Subject: Avalanche shovel that also works as a hoe

Hello,

We equip ski tourers, mountain guides and snowmobile riders. They carry a shovel all day and need it perhaps once, to dig out a buried person. In a long dig, one person cuts while the next drags loose snow away. We want one packable avalanche shovel that can also be used as a hoe, changed over without tools or loose pieces. We expect to sell 20,000 a year.

It must go in our packs: the blade in a pocket 330 mm long and 280 mm wide, and nothing else longer than 440 mm. Ready to dig, it should measure at least 700 mm from cutting edge to grip. Total mass should be no more than 800 g. A boot needs at least 60 mm of tread on each side, and users want to lash the blade with 6 mm cord.

The rescue shovel standard asks for 460 N at the grip, square to the shaft, at full length, and a 1,000 N pull along it. Please design for 1,000 N of push too, because people stab with it. As a hoe it should drag with 200 N at the cutting edge.

Users wear thick gloves at down to -30 °C, with wet snow that freezes. Whatever comes apart for packing must go together by pushing alone. Any catch should let go under a thumb force of 30 N or less. Water must run out, and nothing may need oil.

The cost to make, packed, should stay under 28 euros. Our works has presses, laser cutting, lathes, milling machines and welding. Regular suppliers forge, extrude, cast, mould plastics and rubber, lay up composites, make springs, heat-treat, plate and paint.

Kind regards,
Product manager, snow safety

## Design

**What the pack and the dig ask for**

Two lengths pull against each other: 440 mm packed and 700 mm in use. The worst bending comes from 460 N at the grip with the shaft at full length. The worst hoe load is 200 N at the cutting edge, which lies about 296 mm from the shaft's line: 200 × 0.296 = 59 N m at the grip. Gloves and ice rule out small parts and fine fits.

**One tube is too short**

A single tube of the full 440 mm, with 88 mm of it in the blade's socket, gives only about 635 mm from edge to grip. So the shaft telescopes. Grip and shaft measure about 374 mm closed and 558 mm extended, a stroke of 184 mm, and the shovel then reaches about 750 mm, or 720 mm to the middle of the grip.

Round tubes would turn and carry the lock button away from its hole. I use an oval with dished long sides, 35.6 x 25.4 mm outside. It cannot turn, and its long axis lies in the direction of levering.

**Making the hoe from the grip**

A second bracket on the blade could hold the shaft crosswise, but it adds a part, a joint and a lock. Instead, one arm of the T-grip has the outer tube's outline and enters the same socket. The arms stand at 100 degrees to the shaft. The blade's floor bends 28 degrees up to the socket, so in hoe mode the flat digging face stands 72 degrees to the shaft.

The cost aim settles this choice. One socket and one catch hole serve both modes, and the hoe lock uses the same spring and button as the length lock. The other arm is a sleeve cut from the outer tube's profile, which saves an extrusion die.

**Tubes that slide and still carry the lever**

Both tubes are 6061-T6. The outer wall is 1.6 mm in the dishes and 1.7 mm at the ends; the inner wall is 1.2 mm. Play is 0.25 mm a side. Extended, the tubes overlap by 64 mm, about twice the inner tube's 31.7 mm.

The outer tube is weakest at the empty lock hole, 426 mm from the grip: 460 × 426 / 1,110 mm³ = 177 MPa. The inner tube sees 460 × 222 / 770 mm³ = 133 MPa where the outer tube begins. The alloy yields at about 275 MPa.

**Locks for a gloved thumb**

Each lock is an 8 mm stainless button on a V of 12 x 0.8 mm spring strip. Under 1,000 N the button shears at 1,000 / 50 = 20 MPa, and the thinnest wall, the inner tube's, bears 1,000 / (8 × 1.2) = 104 MPa.

The blade needs no thumb to go on. A 10 degree ramp in the socket's mouth presses the button in, and it springs out into a hole 43 mm inside. A plate at the socket's far end stops the shaft there; in hoe mode the grip's collar stops on the mouth.

To release the blade, the thumb lands on a flat milled across the socket's back, where the button stands 1.3 mm proud. The dome is 0.9 mm high, less than either tube's wall, so a button pressed under the next wall stays guided in its hole. The extended length has a wider catch hole, 9.5 mm, which gives the button time to rise when the shaft is snatched out.

**A thin blade with a deep ridge**

The blade is 1.3 mm 6061 sheet; 1.6 mm would weigh 67 g more and break the mass limit. Flat sheet of that thickness would fold, so a central ridge 38.4 mm high wraps the socket and fades out 69 mm from the edge. Two shallow ribs on each side and flared side walls stiffen the rest.

At 20,000 a year matched press dies are worthwhile. They ask for one thickness, generous blends and walls that open outward. The sheet is formed soft. Welding would soften a hardened blade, so the socket is welded in first; the weldment is then solution-treated, quenched, sized, aged and anodised.

**Socket and grip**

The socket is a sawn extrusion, because one section can carry the bore, the two weld lips and a back thick enough to roof the ramp. The ramp, flat and hole are milled. Its bore is 0.3 mm a side larger than the shaft.

Glass-filled nylon would make a lighter grip. But I estimate a peak of about 110 MPa at the root of the grip's stem under the hoe load, which leaves wet nylon no margin. The grip body is therefore die-cast A380, which yields at about 160 MPa. It parts in the plane of the T, with side cores for the hollow hoe arm and the stem's dishes. Nylon is kept for the two caps and, glass-filled, for the plug in the shaft's end.

**What is bought**

The stem rivet is a 4 mm stainless semi-tubular rivet, made to length. Its two shear planes carry 2 × 640 = 1,280 N. A 3.2 mm aluminium blind rivet holds the sleeve. Both joints are also bonded with epoxy.

**Putting it together**

1. Weld the seat plate to the socket and the socket into the ridge; heat-treat, size and anodise.
2. Stake each button to its spring.
3. Fit the hoe lock in its arm, bond and rivet the sleeve, and snap in both caps.
4. Fit the length lock in the inner tube, then bond and rivet the tube to the grip's stem.
5. Fit the blade lock in the outer tube and press in the end plug.
6. Press the length button, slide the outer tube on, and try every lock in both modes.

**Check against the brief**

- Blade pocket, 330 x 280 mm: met, 293 x 250 mm with the socket.
- Longest other piece, 440 mm: met, about 374 mm.
- Length in use, 700 mm: met, about 720 mm to the middle of the grip.
- Mass, 800 g: not shown yet. The drawn pieces come to an estimated 789 g; the other 11 g must cover weld, epoxy, paint and tolerances, and 0.05 mm more sheet on the blade alone adds 67 × 0.05 / 0.3 = 11 g. Sheet and tube tolerances have to be settled with the suppliers and the first shovels weighed; if they are over, metal must come off the grip body. The metal grip, the outer tube's wall and the long socket cost weight; I keep them for the loads and save on the blade's sheet and the shaft's length. With 1.6 mm sheet and each tube 20 mm longer, the shovel would weigh about 870 g. The flat parts of the thin blade flex nearly twice as far as they would at 1.6 mm, so it has to be tested in stabbing and levering.
- Tread, 60 mm: met, 70 mm each side.
- Lashing with 6 mm cord: met, two slots 7.5 mm wide in each side wall.
- 460 N at the grip: to be tested. The tube sections hold, but the empty hole's edge yields locally and the tube may bed in slightly at the socket's mouth and end. If that leaves a lasting bend, the outer tube's wall must grow.
- 1,000 N along the shaft: to be tested. Buttons, holes and stem rivet hold by calculation; welds and grip have still to prove it.
- 200 N as a hoe: to be tested, above all at the stem's root and the open end of the hoe arm.
- Change-over without tools or loose pieces: met; the shaft's end and the hoe arm take turns in one socket, and every lock stays in its tube or arm.
- Assembly by pushing alone: the ramp provides it for the blade; to be tested with ice. The shaft stays together, but lengthening it takes a press on its button and a pull. Snatching must be tried too, as a tube drawn past its catch hole comes off.
- Release under 30 N: to be tested. I estimate 17 to 21 N without friction. The thumb must also press the length button about 0.8 mm below the tube's surface, and the other two about 0.5 mm below the socket's flat, so thick gloves matter.
- Cold, wet and no oil: to be tested. Tube, plug and seat have drain holes, and nothing needs lubricant.
- 28 euros: not costed; pieces, tools, heat treatment, finishes, assembly and packing have to be priced for 20,000 a year before dies are ordered. The shared socket, lock parts and tube profile serve it.

The loose fits that help against ice also let the hoe rock by about 7 mm at the shaft's end.

design.py (build123d, millimetres) builds the pieces and their assembly, and ends with product, the parts list, where each made piece names the folder of its shop programs. Its other words: bodies: what moves as one, the first standing still; joins: how the copies of a body hold; joints: a tree, each at 0 in the pose drawn; after: joints that move first; holds_by: the pair that keeps a setting, or hand, or load; flexible: thin and springy; stops: copies that meet at the end of a range; springs: their two ends; order: each copy with the way it comes from, and how far; show: about six seconds of the product at work; stands: false if it is held, hung or bolted down; set: formed after fitting; comes_out: pulls right out; digs: goes into the ground; yearly: how many are made in a year; spec: the ratings, loads, sizes and flows of such a product; aside: pushed off its place meanwhile.

FILE: design.py
import math

from build123d import *


# The dished oval that tubes, grip arms and socket share: long axis along x, buttons toward +x
# An oval is its length, its width and the x of its four corner radii's centres
SKIN = OVAL_L, OVAL_W, LOBE_X = 35.6, 25.4, 9.6
BORE = BORE_L, BORE_W, _ = 32.2, 22.2, 9  # of the outer tube, whose wall is 1.6 in the dishes, 1.7 at the ends and 2 in the corners
DISH, LOBE_Y = 2, 7
PLAY, INNER_WALL = 0.25, 1.2  # a side, between tubes that are cold drawn to +-0.1 on each size
INNER_BORE = PLAY + INNER_WALL  # depth under the outer tube's bore
BOND = 0.15  # epoxy round the grip's stem and spigot

# Shaft: places along it, from the centre of the grip
INNER_FROM, INNER_TO = 12, 286
OUTER_FROM, OUTER_TO = 222, 519
STEM_RIVET_AT, LENGTH_LOCK_AT, DRAIN_AT, BLADE_LOCK_AT = 32, 242, 470, 481
STROKE = 184  # the shaft is 558 long extended and 374 collapsed
GUIDE_HOLE, LOCK_HOLE, DRAIN_HOLE = 8.4, 8.5, 4.5
CATCH_HOLE = 9.5  # for the extended length: the button has time to rise when the shaft is snatched out

# Blade: x across, y up from the edge, z out of the scoop
SHEET = 1.3
BLADE_RUN = 299  # edge to tread, along the floor
FLAT_TO, BEND_R, LIFT = 166, 170, 28  # the floor is flat, then curves up to the socket's angle
WALL_FLARE, WALL_BLEND, WALL_DRAWN = 33, 9, 46
RIB_X = (46, 79)
STEP_AT, STEP_RUN = 286, 7  # the pressed step under each shoulder
EDGE_SWEEP, EDGE_R = 6, 250
BEVEL, EDGE_LAND = 20, 0.8  # ground on the underside, and left blunt enough to handle
WINDOW_W, WINDOW_DEPTH = 28, 23
LASH_L, LASH_W = 13.5, 7.5
LASH_HOLES = [((63, 15.5), 3), ((247, 38), 20)]  # (y, z) and slope
RIM = [(8, 6), (54, 23), (125, 27), (232, 47.5), (296, 48)]  # top of the side walls (y, z)
RIM_R = [12, 500, 150]
CORNER_AT, CORNER_R = (89, 270), 21.5  # in plan, where tread and rim meet
WALL_FROM = 99  # the side cams reach in to here
# run along the floor, ridge height, half widths of its crown and foot, rib width and height, foot of the wall
BLADE_ROWS = [
    (69, 0, 9, 16, 4, 0, 105),
    (84, 4, 9.5, 18, 4, 0, 104.6),
    (100, 7, 10, 20, 4, 0, 104),
    (116, 10, 10.5, 21.5, 4, 0.1, 103.2),
    (133, 13, 11.5, 22, 6, 0.7, 102.2),
    (150, 17, 12.5, 22, 8, 1.6, 101.2),
    (166, 22.5, 13.5, 21, 9.5, 2.1, 100),
    (183, 28, 14.5, 20.3, 10.5, 2.5, 99.3),
    (200, 33, 15.4, 19.6, 11, 2.5, 98.8),
    (216, 36.4, 15.9, 19.1, 11, 2.5, 98.6),
    (232, 38, 16, 19, 11, 2.5, 98.6),
    *[(run, 38.4, 16, 19, 11, 2.5, 98.6) for run in (249, 265, 281)],
]

# Socket: along the hoe arm, from the centre of the grip
SOCKET_FROM, SOCKET_L, SOCKET_WALL = 10, 88, 1.7  # length and wall
SOCKET_PLAY, SOCKET_PROUD, SOCKET_HOLE = 0.3, 0.5, 9  # a side once the bore is sized, past the tread, and lock hole
SOCKET_HEIGHT = 16.5  # its axis over the blade's floor
BACK = BACK_L, _, _ = 45.8, 30.6, LOBE_X  # from lip to lip the wall swells to roof the ramp
LIP_X, LIP_SPAN, LIP_T = 8, 35.6, 2.5  # weld lips, by which alone it sits between the ridge's flanks
RAMP_ANGLE, RAMP_DEPTH, RAMP_W, RAMP_R = 10, 3.3, 10, 3  # a flat groove that opens wider and higher than a button stands
THUMB_W, THUMB_WALL = 20, 1.4  # the flat across the back, where a gloved thumb presses the button
SEAT_T, SEAT_LAP, SEAT_DRAIN = 2, 0.8, 8  # the plate on the socket's far end, which stops the shaft

# Grip: the shaft leaves along -y, the arms lean away from it
ARM_LEAN, ARM_END = 10, 85
SLEEVE_FROM, HAND_AT = 14, 54
SLEEVE_RIVET_AT, SPIGOT_TO, SPIGOT_POCKET_W, SPIGOT_POCKETS = 34, 42, 25, [(14.4, 26.5), (28.5, 40)]
SLANT, SLANT_X, SLANT_R = 42, -1, 8  # cut of the arms' ends
COLLAR = 1.8  # seats on the socket's mouth
COPE_AT, COPE_R, COPE_GAP = 19.7, 24, 0.7  # the inner tube is coped to the neck, and ends on the fillet at the stem's root
NECK_ROWS = [(23, 31.8, -11.2, 11.2), (18, 31.9, -11.8, 11.6), (14, 31.8, -13, 13), (10, 27.4, -14, 14.8), (7, 20, -13, 14)]  # from the centre, width, bottom, top
STEM_TO, LEAD_IN, LEAD_L = 82, 1.2, 8
SCALLOP_AT, SCALLOP_R, SCALLOP_DEPTH = 23, 5, 1.3  # eases the stem's corners into its root
STEM_POCKETS = [(16.2, 28.5, 7), (35.5, 48, 10), (50, 63.5, 11.5), (65.5, 79, 10.5)]  # from, to, height
EYE_AT, EYE_W, EYE_L, EYE_R = 6, 12, 14, 4
EYE_FLOOR, EYE_WALL = 8.3, 1.6
ARM_BORE, ARM_THICK_TO = (28.2, 21.3, 8.8), 61  # at its button the hoe arm seats the same spring as the inner tube
BODY_WALL, CAST_R, CORE_DRAFT, POCKET_DRAFT = 2, 1, 1, 2.5

# Caps and plug
CAP_T, CAP_EDGE, CAP_RIM, CAP_FIELD, CAP_R = 2.8, 0.25, 3.2, 1, 1.8
NOSE_L, NOSE_TAPER, POCKET_DEPTH, POCKET_RIM = 7, 1.8, 8, 3.6
NOTCH_W, NOTCH_L, NOTCH_DEPTH = 8, 3.5, 1.5
SKIRT_WALL, CAP_PLAY, DRAFT = 1.6, 0.1, 0.6
CAP_SKIRT, CAP_BARB_AT, PLUG_SKIRT, PLUG_BARB_AT = 20, 16, 22, 18
PLUG_FLOOR, PLUG_TIGHT, PLUG_DRAIN = 3, 0.04, 3  # pressed in, the floor props the tube's end as that levers in the socket; tight a side
BARB_D, BARB_H, BARB_HOLE, TONGUE_W, TONGUE_L, SLIT = 4.7, 0.7, 5, 7, 17, 2

# Locks
BUTTON_D, BUTTON_STAND, THUMB_REACH = 8, 3, 2
DOME = 0.9  # lower than the inner tube's wall is thick, so that the flank never leaves its hole
SHANK_D, LEAF_HOLE, STAKE_D, STAKE_H = 4.9, 5, 6, 0.7
STRIP_W, STRIP_T, SPRING_R = 12, 0.8, 3.2
PAD_FROM, PAD_TO, TIP_R = -5.5, 9, 1
FORK_W = 6.6  # the far leg ends in a fork, which lets the staking punch through
NARROW_V, WIDE_V = 54, 33.5  # from the button to where the legs would meet
NARROW_FREE, WIDE_FREE = 11, 4  # degrees that the V is wider before it is fitted: 9 to 13 N at rest, 17 to 21 N to release

# Bought rivets: semi-tubular 4 with oval head, made to length (640 N in each of its two shear planes); blind ISO 15977 3.2 x 8
RIVET_D, RIVET_HEAD, RIVET_HEAD_H, RIVET_BORE, RIVET_SET, RIVET_SET_H, RIVET_HOLE = 4, 7, 1.2, 2.8, 6, 0.8, 4.1
BLIND_D, BLIND_HEAD, BLIND_RIM, BLIND_CROWN, BLIND_BULB, BLIND_MANDREL, BLIND_HOLE = 3.2, 6.7, 0.45, 1.3, 4.6, 2, 3.3
BLIND_LIFT = 0.4  # the head bridges the dish on the sleeve's far side
BLIND_SEAT, BLIND_GRIP = OVAL_W / 2 - DISH + BLIND_LIFT, BLIND_LIFT + (OVAL_W - BORE_W) / 2 + BOND + BODY_WALL

BLADE_LEAN = 10

SOCKET_BORE = OVAL_L / 2 + SOCKET_PLAY
SOCKET_LOCK_AT = SOCKET_L - (OUTER_TO + NOSE_L - BLADE_LOCK_AT)  # from the mouth, with the plug on the seat: one hole serves both modes
HOE_LOCK_AT = SOCKET_FROM + SOCKET_LOCK_AT
UP = (Align.CENTER, Align.CENTER, Align.MIN)


def sin(degrees):
    return math.sin(math.radians(degrees))


def cos(degrees):
    return math.cos(math.radians(degrees))


def tan(degrees):
    return math.tan(math.radians(degrees))


SHAFT = Plane((0, 0, 0), x_dir=(1, 0, 0), z_dir=(0, -1, 0))
TOP_ARM = Plane((0, 0, 0), x_dir=(0, cos(ARM_LEAN), -sin(ARM_LEAN)), z_dir=(0, sin(ARM_LEAN), cos(ARM_LEAN)))
HOE_ARM = Plane((0, 0, 0), x_dir=(0, cos(ARM_LEAN), sin(ARM_LEAN)), z_dir=(0, sin(ARM_LEAN), -cos(ARM_LEAN)))
STEM_END = Plane((0, -STEM_TO, 0), x_dir=(1, 0, 0), z_dir=-HOE_ARM.x_dir)  # leans like the hoe arm
RAMP = Plane.XY.rotated((0, -RAMP_ANGLE, 0)).moved(Pos(SOCKET_BORE + RAMP_DEPTH, 0, 0))


def oval(sizes, depth=0.0, dish=DISH):
    """The section that lies depth inside an oval; a negative dish crowns the long sides."""
    length, width, lobe = sizes
    r, bulge = width / 2 - LOBE_Y - depth, (length - width) / 2 + LOBE_Y - lobe
    end = 2 * math.degrees(math.atan(bulge / LOBE_Y))
    side = 90 + 2 * math.degrees(math.atan(dish / lobe))
    a, b, c = [(lobe + r * cos(t), LOBE_Y + r * sin(t)) for t in (end, (end + side) / 2, side)]
    with BuildSketch() as section:
        with BuildLine():
            for k in (1, -1):
                ThreePointArc((k * a[0], -a[1]), (k * (length / 2 - depth), 0), (k * a[0], a[1]))
                ThreePointArc((-c[0], k * c[1]), (0, k * (LOBE_Y + r - dish)), (c[0], k * c[1]))
                for j in (1, -1):
                    ThreePointArc(*[(k * x, j * y) for x, y in (a, b, c)])
        make_face()
    return section.face()


def cross_hole(d, z, toward):
    """A drill's path from a tube's axis out through one wall."""
    return Solid.make_cylinder(d / 2, OVAL_L, Plane((0, 0, z), z_dir=toward))


def floor_plane(run):
    """The plane square to the blade's floor, run from the edge; its y points out of the scoop."""
    turn = min(max(math.degrees((run - FLAT_TO) / BEND_R), 0), LIFT)
    straight = run - FLAT_TO - BEND_R * math.radians(turn)
    origin = (0, FLAT_TO + BEND_R * sin(turn) + straight * cos(turn), BEND_R * (1 - cos(turn)) + straight * sin(turn))
    return Plane(origin, x_dir=(1, 0, 0), z_dir=(0, -cos(turn), -sin(turn)))


def skin(corners, depth):
    """Lines and blends across the blade, depth under the scoop's face, through the corners (x, height, blend) of one half."""
    corners = [(-x, h, blend) for x, h, blend in corners[::-1]] + corners
    points = [Vector(x, h) for x, h, _ in corners]
    ways = [(b - a).normalized() for a, b in zip(points, points[1:])]
    under = [Vector(way.Y, -way.X) * depth for way in ways]
    edges, last = [], points[0] + under[0]
    for i in range(1, len(points) - 1):
        before, after, blend = ways[i - 1], ways[i], corners[i][2]
        enter, leave = points[i] - before * blend + under[i - 1], points[i] + after * blend + under[i]
        edges += [Edge.make_line(last, enter), Edge.make_bezier(enter, points[i] + (under[i - 1] + under[i]) / (1 + before.dot(after)), leave)]
        last = leave
    return edges + [Edge.make_line(last, points[-1] + under[-1])]


def sheet_section(corners):
    front, back = skin(corners, 0), skin(corners, SHEET)
    return Wire(front + back + [Edge.make_line(front[0] @ 0, back[0] @ 0), Edge.make_line(front[-1] @ 1, back[-1] @ 1)])


def side_wall(foot):
    return [(foot, 0, WALL_BLEND), (foot + WALL_DRAWN * tan(WALL_FLARE), WALL_DRAWN, 0)]


def blade_corners(run, height, crown, foot, rib_w, rib_h, wall):
    """Ridge, two ribs and side wall; past the step the panel between the ribs is level with them."""
    panel = (1 + sin(min(max(180 * (run - STEP_AT) / STEP_RUN, -90), 90))) / 2
    flank = math.hypot(foot - crown, height)
    corners = [(crown, height, 0.38 * flank), (foot, 0, 0.42 * flank)]
    for x, inside, outside in zip(RIB_X, (0, panel), (panel, 0)):
        for across, level in ((-0.72, inside), (-0.28, 1), (0.28, 1), (0.72, outside)):
            corners.append((x + across * rib_w, level * rib_h, 0.16 * rib_w))
    return corners + side_wall(wall)


def blade_form(section=sheet_section, stock=0):
    """The untrimmed form in its three stretches: smooth front, ribbed scoop, and shoulder with that much stock past the tread."""
    front, wall, (last, *top) = BLADE_ROWS[0][0], BLADE_ROWS[0][-1], BLADE_ROWS[-1]
    shoulder = [(run, *top) for run in range(last, BLADE_RUN + stock + 1, 2)]
    lofts = [Solid.make_loft([floor_plane(row[0]) * section(blade_corners(*row)) for row in rows]) for rows in (BLADE_ROWS, shoulder)]
    return [Solid.extrude(Face(floor_plane(front) * section(side_wall(wall))), (0, -front - 20, 0)), *lofts]


def leading_edge(reach=115):
    tip = -EDGE_R * (1 / cos(EDGE_SWEEP) - 1)
    with BuildLine() as edge:
        FilletPolyline((-reach, tip + reach * tan(EDGE_SWEEP)), (0, tip), (reach, tip + reach * tan(EDGE_SWEEP)), radius=EDGE_R)
    return edge.wire()


def wall_trim():
    """What the cam punches take from each side wall, as (y, z): all over the rim, and the lashing holes."""
    with BuildSketch() as trim:
        with BuildLine():
            FilletPolyline(RIM, radius=RIM_R)
            Polyline(RIM[-1], (RIM[-1][0], 110), (RIM[0][0], 110), RIM[0])
        make_face()
        for at, slope in LASH_HOLES:
            with Locations(at):
                SlotOverall(LASH_L, LASH_W, rotation=slope)
    return trim.sketch


def ridge_window():
    """The U in which the socket shows, in plan."""
    crown = floor_plane(BLADE_RUN - WINDOW_DEPTH).from_local_coords((0, BLADE_ROWS[-1][1]))
    with BuildSketch() as window:
        with Locations((0, crown.Y + WINDOW_DEPTH * 1.5)):
            SlotOverall(WINDOW_DEPTH * 3, WINDOW_W, rotation=90)
    return window.face()


def make_blade():
    edge = leading_edge()
    with BuildPart() as blade:
        add(blade_form())
        for side in (1, -1):
            extrude(Plane.YZ.offset(side * WALL_FROM) * wall_trim(), 50, dir=(side, 0, 0), mode=Mode.SUBTRACT)
        extrude(ridge_window(), 100, dir=(0, 0, 1), mode=Mode.SUBTRACT)
        with BuildSketch():  # the shoulders' corners
            with Locations(CORNER_AT):
                Rectangle(2 * CORNER_R, 2 * CORNER_R, align=(Align.MIN, Align.MIN))
                Circle(CORNER_R, mode=Mode.SUBTRACT)
            mirror(about=Plane.YZ)
        extrude(amount=100, both=True, mode=Mode.SUBTRACT)
        with BuildSketch():  # leading edge
            with BuildLine():
                add(edge)
                a, b = edge @ 0, edge @ 1
                Polyline(b, (b.X + 30, b.Y), (b.X + 30, -30), (a.X - 30, -30), (a.X - 30, a.Y), a)
            make_face()
        extrude(amount=60, both=True, mode=Mode.SUBTRACT)
        with BuildSketch(Plane(edge @ 0, x_dir=Vector(0, 0, 1).cross(edge % 0), z_dir=edge % 0)):  # its bevel
            Polygon((-1, -EDGE_LAND + tan(BEVEL)), (-1, -4), ((4 - EDGE_LAND) / tan(BEVEL), -4), align=None)
        sweep(path=edge, mode=Mode.SUBTRACT)
    return blade.part


def socket_section(play=SOCKET_PLAY):
    with BuildSketch() as section:
        add(oval(BACK))
        split(bisect_by=Plane.YZ.offset(LIP_X), keep=Keep.TOP)
        add(oval(SKIN, -SOCKET_PLAY - SOCKET_WALL))
        with Locations((LIP_X, 0)):
            RectangleRounded(LIP_T, LIP_SPAN, 0.8)
        add(oval(SKIN, -play), mode=Mode.SUBTRACT)
    return section.face()


def make_socket():
    with BuildPart() as socket:
        extrude(socket_section(), SOCKET_L, dir=(0, 0, 1))
        with BuildSketch(RAMP):  # presses a button in
            RectangleRounded(RAMP_W, RAMP_W, RAMP_R, align=(Align.MAX, Align.CENTER))
        extrude(amount=SOCKET_LOCK_AT, both=True, mode=Mode.SUBTRACT)
        with Locations(Plane((SOCKET_BORE + THUMB_WALL, 0, SOCKET_LOCK_AT), x_dir=(0, 0, 1), z_dir=(1, 0, 0))):
            Box(THUMB_W, OVAL_W, BACK_L, align=UP, mode=Mode.SUBTRACT)
            Hole(SOCKET_HOLE / 2, OVAL_L / 2)
    return socket.part


def make_socket_seat():
    with BuildPart() as seat:
        extrude(oval(SKIN, -SOCKET_PLAY - SEAT_LAP), SEAT_T, dir=(0, 0, 1))
        Hole(SEAT_DRAIN / 2)
    return seat.part


OUTER_SECTION = oval(SKIN) - oval(BORE)
INNER_SECTION = oval(BORE, PLAY) - oval(BORE, INNER_BORE)

# Drilled holes as (diameter, place along the axis, wall)
OUTER_HOLES = [(CATCH_HOLE, LENGTH_LOCK_AT, (1, 0, 0)), (LOCK_HOLE, LENGTH_LOCK_AT + STROKE, (1, 0, 0)), (GUIDE_HOLE, BLADE_LOCK_AT, (1, 0, 0)),
               (DRAIN_HOLE, DRAIN_AT, (0, 1, 0)), (DRAIN_HOLE, DRAIN_AT, (0, -1, 0)), (BARB_HOLE, OUTER_TO - PLUG_BARB_AT, (-1, 0, 0))]
STEM_RIVET_HOLES = [(RIVET_HOLE, STEM_RIVET_AT, (side, 0, 0)) for side in (1, -1)]
INNER_HOLES = [(GUIDE_HOLE, LENGTH_LOCK_AT, (1, 0, 0)), *STEM_RIVET_HOLES]
CAP_HOLE = (BARB_HOLE, ARM_END - CAP_BARB_AT, (1, 0, 0))
SLEEVE_RIVET_HOLE = (BLIND_HOLE, SLEEVE_RIVET_AT, (0, 1, 0))
BODY_HOLES = [(TOP_ARM, SLEEVE_RIVET_HOLE), (HOE_ARM, CAP_HOLE), (HOE_ARM, (LOCK_HOLE, HOE_LOCK_AT, (1, 0, 0))), *[(SHAFT, hole) for hole in STEM_RIVET_HOLES]]


def tube(section, start, end, holes):
    with BuildPart() as part:
        extrude(Plane.XY.offset(start) * section, end - start, dir=(0, 0, 1))
        add([cross_hole(*hole) for hole in holes], mode=Mode.SUBTRACT)
    return part.part


def make_outer_tube():
    return tube(OUTER_SECTION, OUTER_FROM, OUTER_TO, OUTER_HOLES)


def cope(gap=0.0):
    """The round along the hoe arm on which the neck ends, or one that gap larger."""
    return Solid.make_cylinder(COPE_R + gap, 4 * ARM_END, HOE_ARM.shift_origin(HOE_ARM.x_dir * (COPE_R - COPE_AT)).offset(-2 * ARM_END))


def make_inner_tube():
    with BuildPart() as part:
        add(tube(INNER_SECTION, INNER_FROM, INNER_TO, INNER_HOLES))
        add(SHAFT.to_local_coords(cope(COPE_GAP)), mode=Mode.SUBTRACT)
    return part.part


def beyond_slant(lift=0.0, reach=30):
    """All that lies past an arm's slanted end, or past a surface lift above it."""
    x, z = SLANT_X - lift * tan(SLANT / 2), ARM_END + lift
    low = (-reach, z - (reach + x) * tan(SLANT))
    with BuildPart() as beyond:
        with BuildSketch(Plane.XZ):
            with BuildLine():
                FilletPolyline(low, (x, z), (reach, z), radius=SLANT_R + lift)
                Polyline((reach, z), (reach, ARM_END + reach), (-reach, ARM_END + reach), low)
            make_face()
        extrude(amount=reach, both=True)
    return beyond.part


def make_grip_sleeve():
    with BuildPart() as sleeve:
        add(tube(OUTER_SECTION, SLEEVE_FROM, ARM_END, [CAP_HOLE, SLEEVE_RIVET_HOLE]))
        add(beyond_slant(), mode=Mode.SUBTRACT)
    return sleeve.part


def drafted(sizes, depth, at, start, end, draft=DRAFT):
    """An oval, depth inside those sizes at z = at, from start to end; it widens toward +z by the draft."""
    return loft([Plane.XY.offset(z) * oval(sizes, depth - (z - at) * tan(draft)) for z in (start, end)], mode=Mode.PRIVATE)


def hoe_hollow():
    """The room in the hoe arm: the cap's seat, a slope, and the lock's bore, which runs on between the eyes into the grip's centre"""
    rows = [(ARM_BORE, HOE_LOCK_AT, z) for z in (-SLEEVE_FROM - 4, ARM_THICK_TO)] + [(BORE, ARM_END - CAP_SKIRT / 3, z) for z in (ARM_END - CAP_SKIRT - 0.5, ARM_END)]
    with BuildPart() as room:
        loft([Plane.XY.offset(z) * oval(sizes, (at - z) * tan(CORE_DRAFT)) for sizes, at, z in rows], ruled=True)
        with BuildSketch(Plane.XY.offset(EYE_AT + EYE_L / 2 + EYE_WALL)):  # the walls round the eyes
            with GridLocations(0, OVAL_W + 2 * (EYE_FLOOR - EYE_WALL), 1, 2):
                RectangleRounded(EYE_W + 2 * EYE_WALL, OVAL_W, EYE_WALL)
        extrude(amount=-OVAL_L - 5, taper=-CORE_DRAFT, mode=Mode.SUBTRACT)
    under_neck = Plane((0, -NECK_ROWS[2][0], NECK_ROWS[2][3] - 1.5 * BODY_WALL), z_dir=(0, -sin(35), cos(35)))
    return (HOE_ARM.location * room.part).split(TOP_ARM.offset(SLEEVE_FROM - BODY_WALL), Keep.BOTTOM).split(under_neck, Keep.BOTTOM)


def pocket(floor, length, width, r=2):
    """A cored pocket that opens from its floor."""
    with BuildPart() as core:
        with BuildSketch():
            RectangleRounded(length, width, r)
        extrude(amount=OVAL_W, taper=-POCKET_DRAFT)
        fillet(core.edges().group_by(Axis.Z)[0], CAST_R)
    return floor.location * core.part


def spigot_pockets():
    """The spigot is cored from one side, so that the other takes the rivet"""
    floor = TOP_ARM.y_dir * (BORE_W / 2 - DISH - BOND - BODY_WALL)
    return [pocket(Plane(floor + TOP_ARM.z_dir * (start + end) / 2, x_dir=TOP_ARM.z_dir, z_dir=-TOP_ARM.y_dir), end - start - 1, SPIGOT_POCKET_W) for start, end in SPIGOT_POCKETS]


def roofed_end(plane, at):
    """All that lies past an end face that is drafted both ways from the parting."""
    with BuildPart() as past:
        with BuildSketch(Plane.XZ if plane.x_dir.X else Plane.YZ):
            Polygon((0, at), (OVAL_L, at - OVAL_L * tan(POCKET_DRAFT)), (OVAL_L, at + 5), (-OVAL_L, at + 5), (-OVAL_L, at - OVAL_L * tan(POCKET_DRAFT)), align=None)
        extrude(amount=OVAL_L, both=True)
    return plane.location * past.part

def grip_outside():
    neck = oval(BORE, PLAY, -0.3)
    size = neck.bounding_box().size
    necks = [SHAFT.offset(at) * Pos(0, (low + high) / 2) * scale(neck, (w / size.X, (high - low) / size.Y, 1)) for at, w, low, high in NECK_ROWS]
    stem, lead = INNER_BORE + BOND, STEM_TO + 3 - LEAD_L
    with BuildPart() as body:
        loft(necks)
        add(cope(), mode=Mode.INTERSECT)
        split(bisect_by=HOE_ARM.offset(SOCKET_FROM - CAST_R / 2), keep=Keep.BOTTOM)
        extrude(SHAFT.offset(INNER_FROM + 1) * oval(BORE, stem), lead - INNER_FROM - 1, dir=SHAFT.z_dir)  # the stem fills the tube's corners
        fillet(body.faces().filter_by(lambda face: face.inner_wires())[0].inner_wires()[0].edges(), CAST_R)
        loft([SHAFT.offset(lead) * oval(BORE, stem), SHAFT.offset(lead + LEAD_L) * oval(BORE, stem + LEAD_IN)])
        corner = BORE_W / 2 - stem
        with Locations([(0, -SCALLOP_AT - side * corner * tan(ARM_LEAN), side * (corner - SCALLOP_DEPTH + SCALLOP_R)) for side in (1, -1)]):
            Cylinder(SCALLOP_R, OVAL_L, rotation=(0, 90, 0), mode=Mode.SUBTRACT)
        loft([TOP_ARM.offset(SLEEVE_FROM) * oval(SKIN), Plane((0, 0.5, 0), x_dir=(0, 1, 0)) * oval(SKIN, -0.3), HOE_ARM.offset(SOCKET_FROM).reverse() * oval(SKIN, -COLLAR)])
        extrude(HOE_ARM.offset(SOCKET_FROM) * oval(SKIN), ARM_END - SOCKET_FROM, dir=HOE_ARM.z_dir)
        extrude(TOP_ARM.offset(SLEEVE_FROM) * oval(BORE, BOND), SPIGOT_TO - SLEEVE_FROM, dir=TOP_ARM.z_dir)
        add([HOE_ARM.location * beyond_slant(), roofed_end(TOP_ARM, SPIGOT_TO), roofed_end(STEM_END, 0), *spigot_pockets()], mode=Mode.SUBTRACT)
        for side in (1, -1):
            for start, end, height in STEM_POCKETS:
                add(pocket(Plane((side * BODY_WALL / 2, -(start + end) / 2, 0), x_dir=(0, 1, 0), z_dir=(side, 0, 0)), end - start - 1, height), mode=Mode.SUBTRACT)
            add(pocket(Plane(HOE_ARM.z_dir * EYE_AT + (side * EYE_FLOOR, 0, 0), x_dir=HOE_ARM.x_dir, z_dir=(side, 0, 0)), EYE_W, EYE_L, EYE_R), mode=Mode.SUBTRACT)
    return body.part


def make_grip_body():
    with BuildPart() as body:
        add(grip_outside())
        add(hoe_hollow(), mode=Mode.SUBTRACT)
        add([arm.location * cross_hole(*hole) for arm, hole in BODY_HOLES], mode=Mode.SUBTRACT)
    return body.part


def skirt(length, barb_at, floor, play):
    """The skirt of a cap or plug, hanging from z = 0, with a barbed tongue toward +x"""
    bore = BORE_L / 2
    with BuildPart() as barb:
        add(Solid.make_cylinder(BARB_D / 2, BARB_H + 1, Plane((bore - 1, 0, -barb_at), z_dir=(1, 0, 0))))
        split(bisect_by=Plane((bore + BARB_H, 0, BARB_D / 3 - barb_at), z_dir=(cos(12), 0, -sin(12))), keep=Keep.BOTTOM)
    with BuildPart() as part:
        add(drafted(BORE, play, 0, -length, 0))
        add(barb.part)
        add(drafted(BORE, play + SKIRT_WALL, -length, -length, -floor, -DRAFT), mode=Mode.SUBTRACT)
        with BuildSketch(Plane.YZ):
            with Locations((0, -length)), GridLocations(TONGUE_W + SLIT, 0, 2, 1):
                Trapezoid(SLIT, TONGUE_L, 90 - DRAFT, align=(Align.CENTER, Align.MIN))
        extrude(amount=OVAL_L, mode=Mode.SUBTRACT)
    return part.part


def make_grip_cap():
    with BuildPart() as field:
        add(drafted(SKIN, CAP_RIM, ARM_END, ARM_END - CAP_SKIRT, ARM_END + CAP_T + 1))
        add(beyond_slant(CAP_T - CAP_FIELD), mode=Mode.INTERSECT)
    with BuildPart() as flange:
        add(drafted(SKIN, CAP_EDGE, ARM_END - CAP_SKIRT / 2, ARM_END - CAP_SKIRT, ARM_END + CAP_T + 1, -DRAFT))
        add(beyond_slant(CAP_T), mode=Mode.SUBTRACT)
        fillet(flange.edges(Select.NEW).filter_by(Axis.Y, reverse=True), CAP_R)
        add(beyond_slant(), mode=Mode.INTERSECT)
        add(field.part, mode=Mode.SUBTRACT)
    with BuildPart() as cap:
        add(Pos(0, 0, ARM_END) * skirt(CAP_SKIRT, CAP_BARB_AT, 0, CAP_PLAY))
        add(beyond_slant(), mode=Mode.SUBTRACT)
        add(flange.part)
    return cap.part


def make_end_plug():
    floor = NOSE_L - POCKET_DEPTH
    with BuildPart() as plug:
        loft([oval(SKIN), Plane.XY.offset(NOSE_L) * oval(SKIN, NOSE_TAPER)])
        add(skirt(PLUG_SKIRT, PLUG_BARB_AT, PLUG_FLOOR - floor, -PLUG_TIGHT))
        add(drafted(SKIN, POCKET_RIM, NOSE_L, floor, NOSE_L), mode=Mode.SUBTRACT)
        Hole(PLUG_DRAIN / 2)
        for side in (1, -1):
            with BuildSketch(Plane((side * (OVAL_L / 2 - NOSE_TAPER / 2 - NOTCH_DEPTH), 0, NOSE_L / 2), x_dir=(0, 1, 0), z_dir=(side, 0, 0))):
                RectangleRounded(NOTCH_W, NOTCH_L, 1)
            extrude(amount=2 * NOTCH_DEPTH, taper=-3, mode=Mode.SUBTRACT)
    return plug.part


def leaf_seat(depth):
    """How far from the axis the strip lies, with its edges on the end of a bore that deep inside the outer tube's."""
    return (oval(BORE, depth) & Pos(0, STRIP_W) * Rectangle(OVAL_L, STRIP_W)).bounding_box().max.X


def button_height(depth):
    """Over its leaf: pressed in by this much, a button has left its hole and can be pushed along the bore."""
    return OVAL_L / 2 + BUTTON_STAND - leaf_seat(depth)


def spring_line(depth, tip):
    """The corners of a V's middle line, as (x, z): the button's pad, the point, and the far leg's end, whose rounded tips bear opposite the button."""
    seat = leaf_seat(depth)
    return [(seat - STRIP_T / 2, PAD_FROM), (seat - STRIP_T / 2, PAD_TO), (0, tip), (STRIP_T / 2 - seat - TIP_R / 4, 0)]


def spring(depth, tip):
    """A V of strip along +z; the button stands on its leg at +x, at z = 0."""
    *_, foot = corners = spring_line(depth, tip)
    with BuildPart() as part:
        with BuildSketch(Plane.XZ):
            with BuildLine():
                FilletPolyline(corners, radius=SPRING_R + STRIP_T / 2)
            trace(line_width=STRIP_T)
        extrude(amount=STRIP_W / 2, both=True)
        add(cross_hole(LEAF_HOLE, 0, (1, 0, 0)), mode=Mode.SUBTRACT)
        with BuildSketch(Plane((foot[0], 0, 0), z_dir=(tip, 0, foot[0]))):
            Circle(FORK_W / 2)
        extrude(amount=STRIP_T, both=True, mode=Mode.SUBTRACT)
        fillet([e for e in part.edges() if abs(e.length - STRIP_T) < 0.01 and abs(e.center().Y) > FORK_W / 2 + 1 and e.center().Z < 1], TIP_R)
    return part.part


def make_wide_spring():
    return spring(0, WIDE_V)


def make_narrow_spring():
    return spring(INNER_BORE, NARROW_V)


def button(depth, staked=True):
    """A domed pin that stands on its leaf at z = 0; its shank is upset under the leaf."""
    top = button_height(depth)
    end = STAKE_D if staked else SHANK_D
    tail = STRIP_T + STAKE_H * (STAKE_D / end) ** 2
    with BuildPart() as part:
        with BuildSketch(Plane.XZ):
            with BuildLine():
                Polyline((0, top), (0, -STRIP_T), (SHANK_D / 2, -STRIP_T), (SHANK_D / 2, 0), (BUTTON_D / 2, 0), (BUTTON_D / 2, top - DOME))
                TangentArc((0, top), (BUTTON_D / 2, top - DOME), tangent=(1, 0))
            make_face()
        revolve(axis=Axis.Z)
        with Locations((0, 0, -tail)):
            Cylinder(end / 2, tail - STRIP_T, align=UP)
    return part.part


def make_short_button():
    return button(0)


def make_long_button():
    return button(INNER_BORE)


def make_stem_rivet():
    """Its rolled end is at +z."""
    seat, rim = BORE_L / 2 - PLAY, RIVET_HEAD_H / 4
    with BuildPart() as rivet:
        with BuildSketch(Plane.XZ):
            with BuildLine():
                Polyline((RIVET_HEAD / 2, -seat - rim), (RIVET_HEAD / 2, -seat), (RIVET_D / 2, -seat), (RIVET_D / 2, seat), (RIVET_SET / 2, seat))
                ThreePointArc((RIVET_SET / 2, seat), ((RIVET_SET + RIVET_BORE) / 4, seat + RIVET_SET_H), (RIVET_BORE / 2, seat))
                Polyline((RIVET_BORE / 2, seat), (0, seat - RIVET_SET_H), (0, -seat - RIVET_HEAD_H))
                TangentArc((0, -seat - RIVET_HEAD_H), (RIVET_HEAD / 2, -seat - rim), tangent=(1, 0))
            make_face()
        revolve(axis=Axis.Z)
    return rivet.part


def make_sleeve_rivet():
    bore, back = BLIND_MANDREL / 2, -BLIND_GRIP
    with BuildPart() as rivet:
        with BuildSketch(Plane.XZ):
            with BuildLine():
                Polyline((BLIND_HEAD / 2, BLIND_RIM), (BLIND_HEAD / 2, 0), (BLIND_D / 2, 0), (BLIND_D / 2, back))
                Spline((BLIND_D / 2, back), (BLIND_BULB / 2, back - 0.4 * BLIND_D), (0.54 * BLIND_D, back - BLIND_D), tangents=((1, 0), (-0.2, -1)))
                Polyline((0.54 * BLIND_D, back - BLIND_D), (bore, back - BLIND_D), (bore, BLIND_CROWN))
                TangentArc((bore, BLIND_CROWN), (BLIND_HEAD / 2, BLIND_RIM), tangent=(1, -0.1))
            make_face()
        revolve(axis=Axis.Z)
    return rivet.part


def make_rivet_mandrel():
    tail = -BLIND_GRIP - BLIND_D
    with BuildPart() as mandrel:
        with Locations((0, 0, tail)):
            Cylinder(BLIND_MANDREL / 2, 0.3 * BLIND_CROWN - tail, align=UP)
        with Locations((0, 0, tail - 0.2 * BLIND_D)):
            Cylinder(0.46 * BLIND_D, 0.4 * BLIND_D)
        fillet(mandrel.edges().group_by(Axis.Z)[0], 0.25 * BLIND_D)
    return mandrel.part


# Where things stand
BLADE = Rot(90 + BLADE_LEAN, 0, 0)
GRIP = BLADE * Location(floor_plane(BLADE_RUN + SOCKET_PROUD + SOCKET_FROM).from_local_coords((0, SOCKET_HEIGHT)), (LIFT - ARM_LEAN - 90, 0, 0))
ON_SHAFT, ON_TOP, ON_HOE = (GRIP * plane.location for plane in (SHAFT, TOP_ARM, HOE_ARM))
BLADE_LOCK = ON_SHAFT * Pos(0, 0, BLADE_LOCK_AT)
# The two long Vs point toward the centre of the grip
LENGTH_LOCK, HOE_LOCK = (place * Location((0, 0, at), (180, 0, 0)) for place, at in ((ON_SHAFT, LENGTH_LOCK_AT), (ON_HOE, HOE_LOCK_AT)))
ON_SLEEVE = ON_TOP * Location((0, BLIND_SEAT, SLEEVE_RIVET_AT), (-90, 0, 0))


def on_leaf(depth):
    return Location((leaf_seat(depth), 0, 0), (0, 90, 0))


def point(place, *xyz):
    return list((place * Pos(*xyz)).position)


def way(place, *xyz):
    return list((place * Pos(*xyz)).position - place.position)


if __name__ == "__main__":
    cap, narrow_spring, long_button = make_grip_cap(), make_narrow_spring(), make_long_button()
    assembly = Compound(children=[
        BLADE * make_blade(),  # Blade-1
        ON_HOE * Pos(0, 0, SOCKET_FROM) * make_socket(),  # Socket-1
        ON_HOE * Pos(0, 0, SOCKET_FROM + SOCKET_L) * make_socket_seat(),  # Socket seat-1
        GRIP * make_grip_body(),  # Grip body-1
        ON_TOP * make_grip_sleeve(),  # Grip sleeve-1
        ON_TOP * cap,  # Grip cap-1
        ON_HOE * cap,  # Grip cap-2
        ON_SLEEVE * make_sleeve_rivet(),  # Sleeve rivet-1
        ON_SLEEVE * make_rivet_mandrel(),  # Rivet mandrel-1
        ON_SHAFT * make_inner_tube(),  # Inner tube-1
        ON_SHAFT * Location((0, 0, STEM_RIVET_AT), (0, 90, 0)) * make_stem_rivet(),  # Stem rivet-1
        ON_SHAFT * make_outer_tube(),  # Outer tube-1
        ON_SHAFT * Location((0, 0, OUTER_TO), (0, 0, 180)) * make_end_plug(),  # End plug-1
        LENGTH_LOCK * narrow_spring,  # Narrow spring-1
        LENGTH_LOCK * on_leaf(INNER_BORE) * long_button,  # Long button-1
        HOE_LOCK * narrow_spring,  # Narrow spring-2
        HOE_LOCK * on_leaf(INNER_BORE) * long_button,  # Long button-2
        BLADE_LOCK * make_wide_spring(),  # Wide spring-1
        BLADE_LOCK * on_leaf(0) * make_short_button(),  # Short button-1
    ])

# name: body that carries it, place, depth of its bore, spring, button
LOCKS = {"length button": ("grip", LENGTH_LOCK, INNER_BORE, "Narrow spring-1", "Long button-1"),
         "hoe button": ("grip", HOE_LOCK, INNER_BORE, "Narrow spring-2", "Long button-2"),
         "blade button": ("outer tube", BLADE_LOCK, 0, "Wide spring-1", "Short button-1")}
HOE_PRESS, LENGTH_PRESS = BUTTON_STAND, BUTTON_STAND + (OVAL_L - BORE_L) / 2  # travels that release
OVER = {"length button": 0, "hoe button": SOCKET_PLAY + THUMB_WALL, "blade button": SOCKET_PLAY + THUMB_WALL}  # where the thumb lands, over the shaft's skin
CLOSED = STEM_RIVET_AT + RIVET_HEAD / 2 - OUTER_FROM  # the outer tube meets the rivet
OUT = way(ON_SHAFT, 0, 0, 1)


def squeezed(name):
    """A button is held under the wall while it is pushed down a bore; its spring closes, and does not shift as a whole"""
    _, place, depth, leaf, pin = LOCKS[name]
    return {copy: way(place, -button_height(depth), 0, 0) for copy in (leaf, pin)}


ORANGE, BLACK = "#f58a1f anodised aluminium", "#2b2c30 anodised aluminium"
product = {
    "name": "Telescoping avalanche shovel with hoe mode",
    "yearly": 20000,
    "pieces": {
        # The blade is pressed soft; the weldment is solution-treated, quenched, sized and aged to T6
        "Blade": {"folder": "blade", "material": "aluminium 6061-T6", "finish": ORANGE},
        "Socket seat": {"folder": "socket_seat", "material": "aluminium 6061-T6", "finish": ORANGE},
        "Socket": {"folder": "socket", "material": "aluminium 6061-T6", "finish": ORANGE},
        "Grip body": {"folder": "grip_body", "material": "aluminium A380", "finish": "black paint"},
        "Grip sleeve": {"folder": "grip_sleeve", "material": "aluminium 6061-T6", "finish": ORANGE},
        "Grip cap": {"folder": "grip_cap", "material": "PA6", "finish": "black plastic"},
        "Inner tube": {"folder": "inner_tube", "material": "aluminium 6061-T6", "finish": BLACK},
        "Outer tube": {"folder": "outer_tube", "material": "aluminium 6061-T6", "finish": BLACK},
        "End plug": {"folder": "end_plug", "material": "PA6-GF30", "finish": "black plastic"},
        "Narrow spring": {"folder": "narrow_spring", "material": "stainless spring steel 301", "finish": "stainless steel", "flexible": True},
        "Wide spring": {"folder": "wide_spring", "material": "stainless spring steel 301", "finish": "stainless steel", "flexible": True},
        "Long button": {"folder": "long_button", "material": "stainless steel 304", "finish": "stainless steel", "set": True},
        "Short button": {"folder": "short_button", "material": "stainless steel 304", "finish": "stainless steel", "set": True},
        "Stem rivet": {"bought": "semi-tubular rivet 4 x 34, oval head, stainless, grips 31.7", "material": "stainless steel 304", "finish": "blackened steel", "grams": 3.5, "set": True},
        "Sleeve rivet": {"bought": "blind rivet 3.2 x 8, dome, aluminium, grip 3.5 to 5", "material": "aluminium AlMg3.5", "finish": "aluminium", "grams": 0.19, "set": True},
        # the stub that stays in the blind rivet, in the grade with a stainless mandrel
        "Rivet mandrel": {"bought": "blind rivet 3.2 x 8, dome, aluminium, grip 3.5 to 5", "material": "stainless steel 304", "finish": "stainless steel", "grams": 0.22},
    },
    "bodies": {
        "blade": ["Blade-1", "Socket-1", "Socket seat-1"],
        "grip": ["Grip body-1", "Grip sleeve-1", "Grip cap-1", "Grip cap-2", "Sleeve rivet-1", "Rivet mandrel-1", "Inner tube-1", "Stem rivet-1"],
        "outer tube": ["Outer tube-1", "End plug-1"],
        # A spring's far leg stays on the wall of its bore; only its near leg goes with the button
        **{name: [pin, leaf] for name, (*_, leaf, pin) in LOCKS.items()},
    },
    "joins": [
        # TIG from the back, with heat-treatable 4643 filler; the beads are not drawn
        ["Socket-1", "Blade-1", "weld"],  # along both lips, for 70 from the mouth
        ["Socket seat-1", "Socket-1", "weld"],  # round its back and sides
        # Toughened epoxy fills both seats, as on an ice axe; each rivet's hole is drilled through the bonded pair
        ["Inner tube-1", "Grip body-1", "glue"],
        ["Grip sleeve-1", "Grip body-1", "glue"],
        ["Stem rivet-1", "Inner tube-1", "stake"],  # its hollow end is rolled over
        ["Sleeve rivet-1", "Grip body-1", "stake"],  # its blind end is bulbed by pulling the mandrel
        ["Rivet mandrel-1", "Sleeve rivet-1", "crimp"],  # the bulb closes round the mandrel's head
        ["Grip cap-1", "Grip sleeve-1", "snap"],
        ["Grip cap-2", "Grip body-1", "snap"],
        ["End plug-1", "Outer tube-1", "snap"],
        *[[pin, leaf, "stake"] for *_, leaf, pin in LOCKS.values()],
    ],
    "joints": [
        # For shovel mode the outer tube's free end goes into the same socket, and the blade button catches its hole; only hoe mode is a joint here
        {"name": "detach", "type": "slide", "on": "blade", "moves": "grip", "at": point(HOE_LOCK, 0, 0, 0), "axis": way(ON_HOE, 0, 0, -1), "range": [0, SOCKET_L + 10],
         "comes_out": True, "after": {"hoe button": HOE_PRESS}, "holds_by": ["Long button-2", "Socket-1"]},
        {"name": "telescope", "type": "slide", "on": "grip", "moves": "outer tube", "at": point(LENGTH_LOCK, 0, 0, 0), "axis": OUT, "range": [CLOSED, INNER_TO - OUTER_FROM + 5],
         "comes_out": True, "after": {"length button": LENGTH_PRESS}, "holds_by": ["Long button-1", "Outer tube-1"]},
        # A snap button has no inner stop: it goes as far as a thumb reaches into the hole over it. It also tilts, by 5 degrees at release
        *[{"name": name, "type": "slide", "on": on, "moves": name, "at": point(place, OVAL_L / 2, 0, 0), "axis": way(place, -1, 0, 0), "range": [0, BUTTON_STAND + THUMB_REACH - OVER[name]]}
          for name, (on, place, *_) in LOCKS.items()],
    ],
    "stops": [
        {"joint": "detach", "at": 0, "between": ["Grip body-1", "Socket-1"]},
        {"joint": "telescope", "at": CLOSED, "between": ["Outer tube-1", "Stem rivet-1"]},
    ],
    "springs": [{"copy": leaf, "from": [on, point(place, -leaf_seat(depth), 0, 0)], "to": [name, point(place, leaf_seat(depth), 0, 0)]}
                for name, (on, place, depth, leaf, *_) in LOCKS.items()],
    "order": [
        *[{"group": name, "steps": [{"put": [leaf]}, {"put": [pin], "from": way(place, 1, 0, 0), "travel": 30}]} for name, (_, place, _, leaf, pin) in LOCKS.items()],
        {"group": "socket", "steps": [{"put": ["Socket-1"]}, {"put": ["Socket seat-1"], "from": way(ON_HOE, 0, 0, 1), "travel": 10}]},
        {"group": "blade", "steps": [{"put": ["Blade-1"]}, {"put": ["@socket"], "from": way(ON_HOE, 1, 0, 0), "travel": 50}]},
        # Each lock is pushed into its tube or arm, which the list slides over the lock
        {"group": "lower shaft", "steps": [
            {"put": ["@blade button"]},
            {"put": ["Outer tube-1"], "from": way(ON_SHAFT, 0, 0, -1), "travel": 50, "aside": squeezed("blade button")},
            {"put": ["End plug-1"], "from": OUT, "travel": 30}]},
        {"group": "upper shaft", "steps": [
            {"put": ["@length button"]},
            {"put": ["Inner tube-1"], "from": way(ON_SHAFT, 0, 0, -1), "travel": 100, "aside": squeezed("length button")}]},
        {"put": ["@hoe button"]},
        {"put": ["Grip body-1"], "from": way(ON_HOE, 0, 0, -1), "travel": 85, "aside": squeezed("hoe button")},
        {"put": ["Grip cap-2"], "from": way(ON_HOE, 0, 0, 1), "travel": 30},
        {"put": ["Grip sleeve-1"], "from": way(ON_TOP, 0, 0, 1), "travel": 50},
        {"put": ["Sleeve rivet-1", "Rivet mandrel-1"], "from": way(ON_TOP, 0, 1, 0), "travel": 15},
        {"put": ["Grip cap-1"], "from": way(ON_TOP, 0, 0, 1), "travel": 30},
        {"put": ["@upper shaft"], "from": OUT, "travel": 75},
        {"put": ["Stem rivet-1"], "from": way(ON_SHAFT, -1, 0, 0), "travel": 40},
        {"put": ["@lower shaft"], "from": OUT, "travel": 75, "aside": squeezed("length button")},
        {"put": ["@blade"], "from": way(ON_HOE, 0, 0, 1), "travel": SOCKET_L + 10, "aside": squeezed("hoe button")},
    ],
    "show": [
        {"move": {"length button": LENGTH_PRESS}, "seconds": 0.3},
        {"move": {"telescope": -STROKE}, "seconds": 1},
        {"move": {"length button": 0}, "seconds": 0.3},
        {"move": {"hoe button": HOE_PRESS}, "seconds": 0.3},
        {"move": {"detach": SOCKET_L + 10}, "seconds": 1},
        {"move": {"detach": 0}, "seconds": 1},
        {"move": {"hoe button": 0}, "seconds": 0.3},
        {"move": {"length button": LENGTH_PRESS}, "seconds": 0.3},
        {"move": {"telescope": 0}, "seconds": 1},
        {"move": {"length button": 0}, "seconds": 0.4},
    ],
    "stands": False,
    "digs": ["Blade-1"],
    "spec": {"size": [250, None, None], "grams": 789, "loads": [
        {"on": "Blade-1", "newtons": 200, "way": way(ON_SHAFT, 0, 0, -1), "at": point(BLADE, 0, 0, 0)},  # snow against the hoe's edge
        {"on": "Grip sleeve-1", "newtons": 300, "way": way(ON_TOP, 1, 0, 0), "at": point(ON_TOP, 0, 0, HAND_AT)},  # a hand on the upright arm
        {"on": "Grip body-1", "newtons": 1000, "way": way(ON_HOE, 0, 0, -1), "at": point(ON_HOE, 0, 0, 0)}]},  # the rescue standard's pull; as a shovel it also runs through the stem rivet and the length button
}
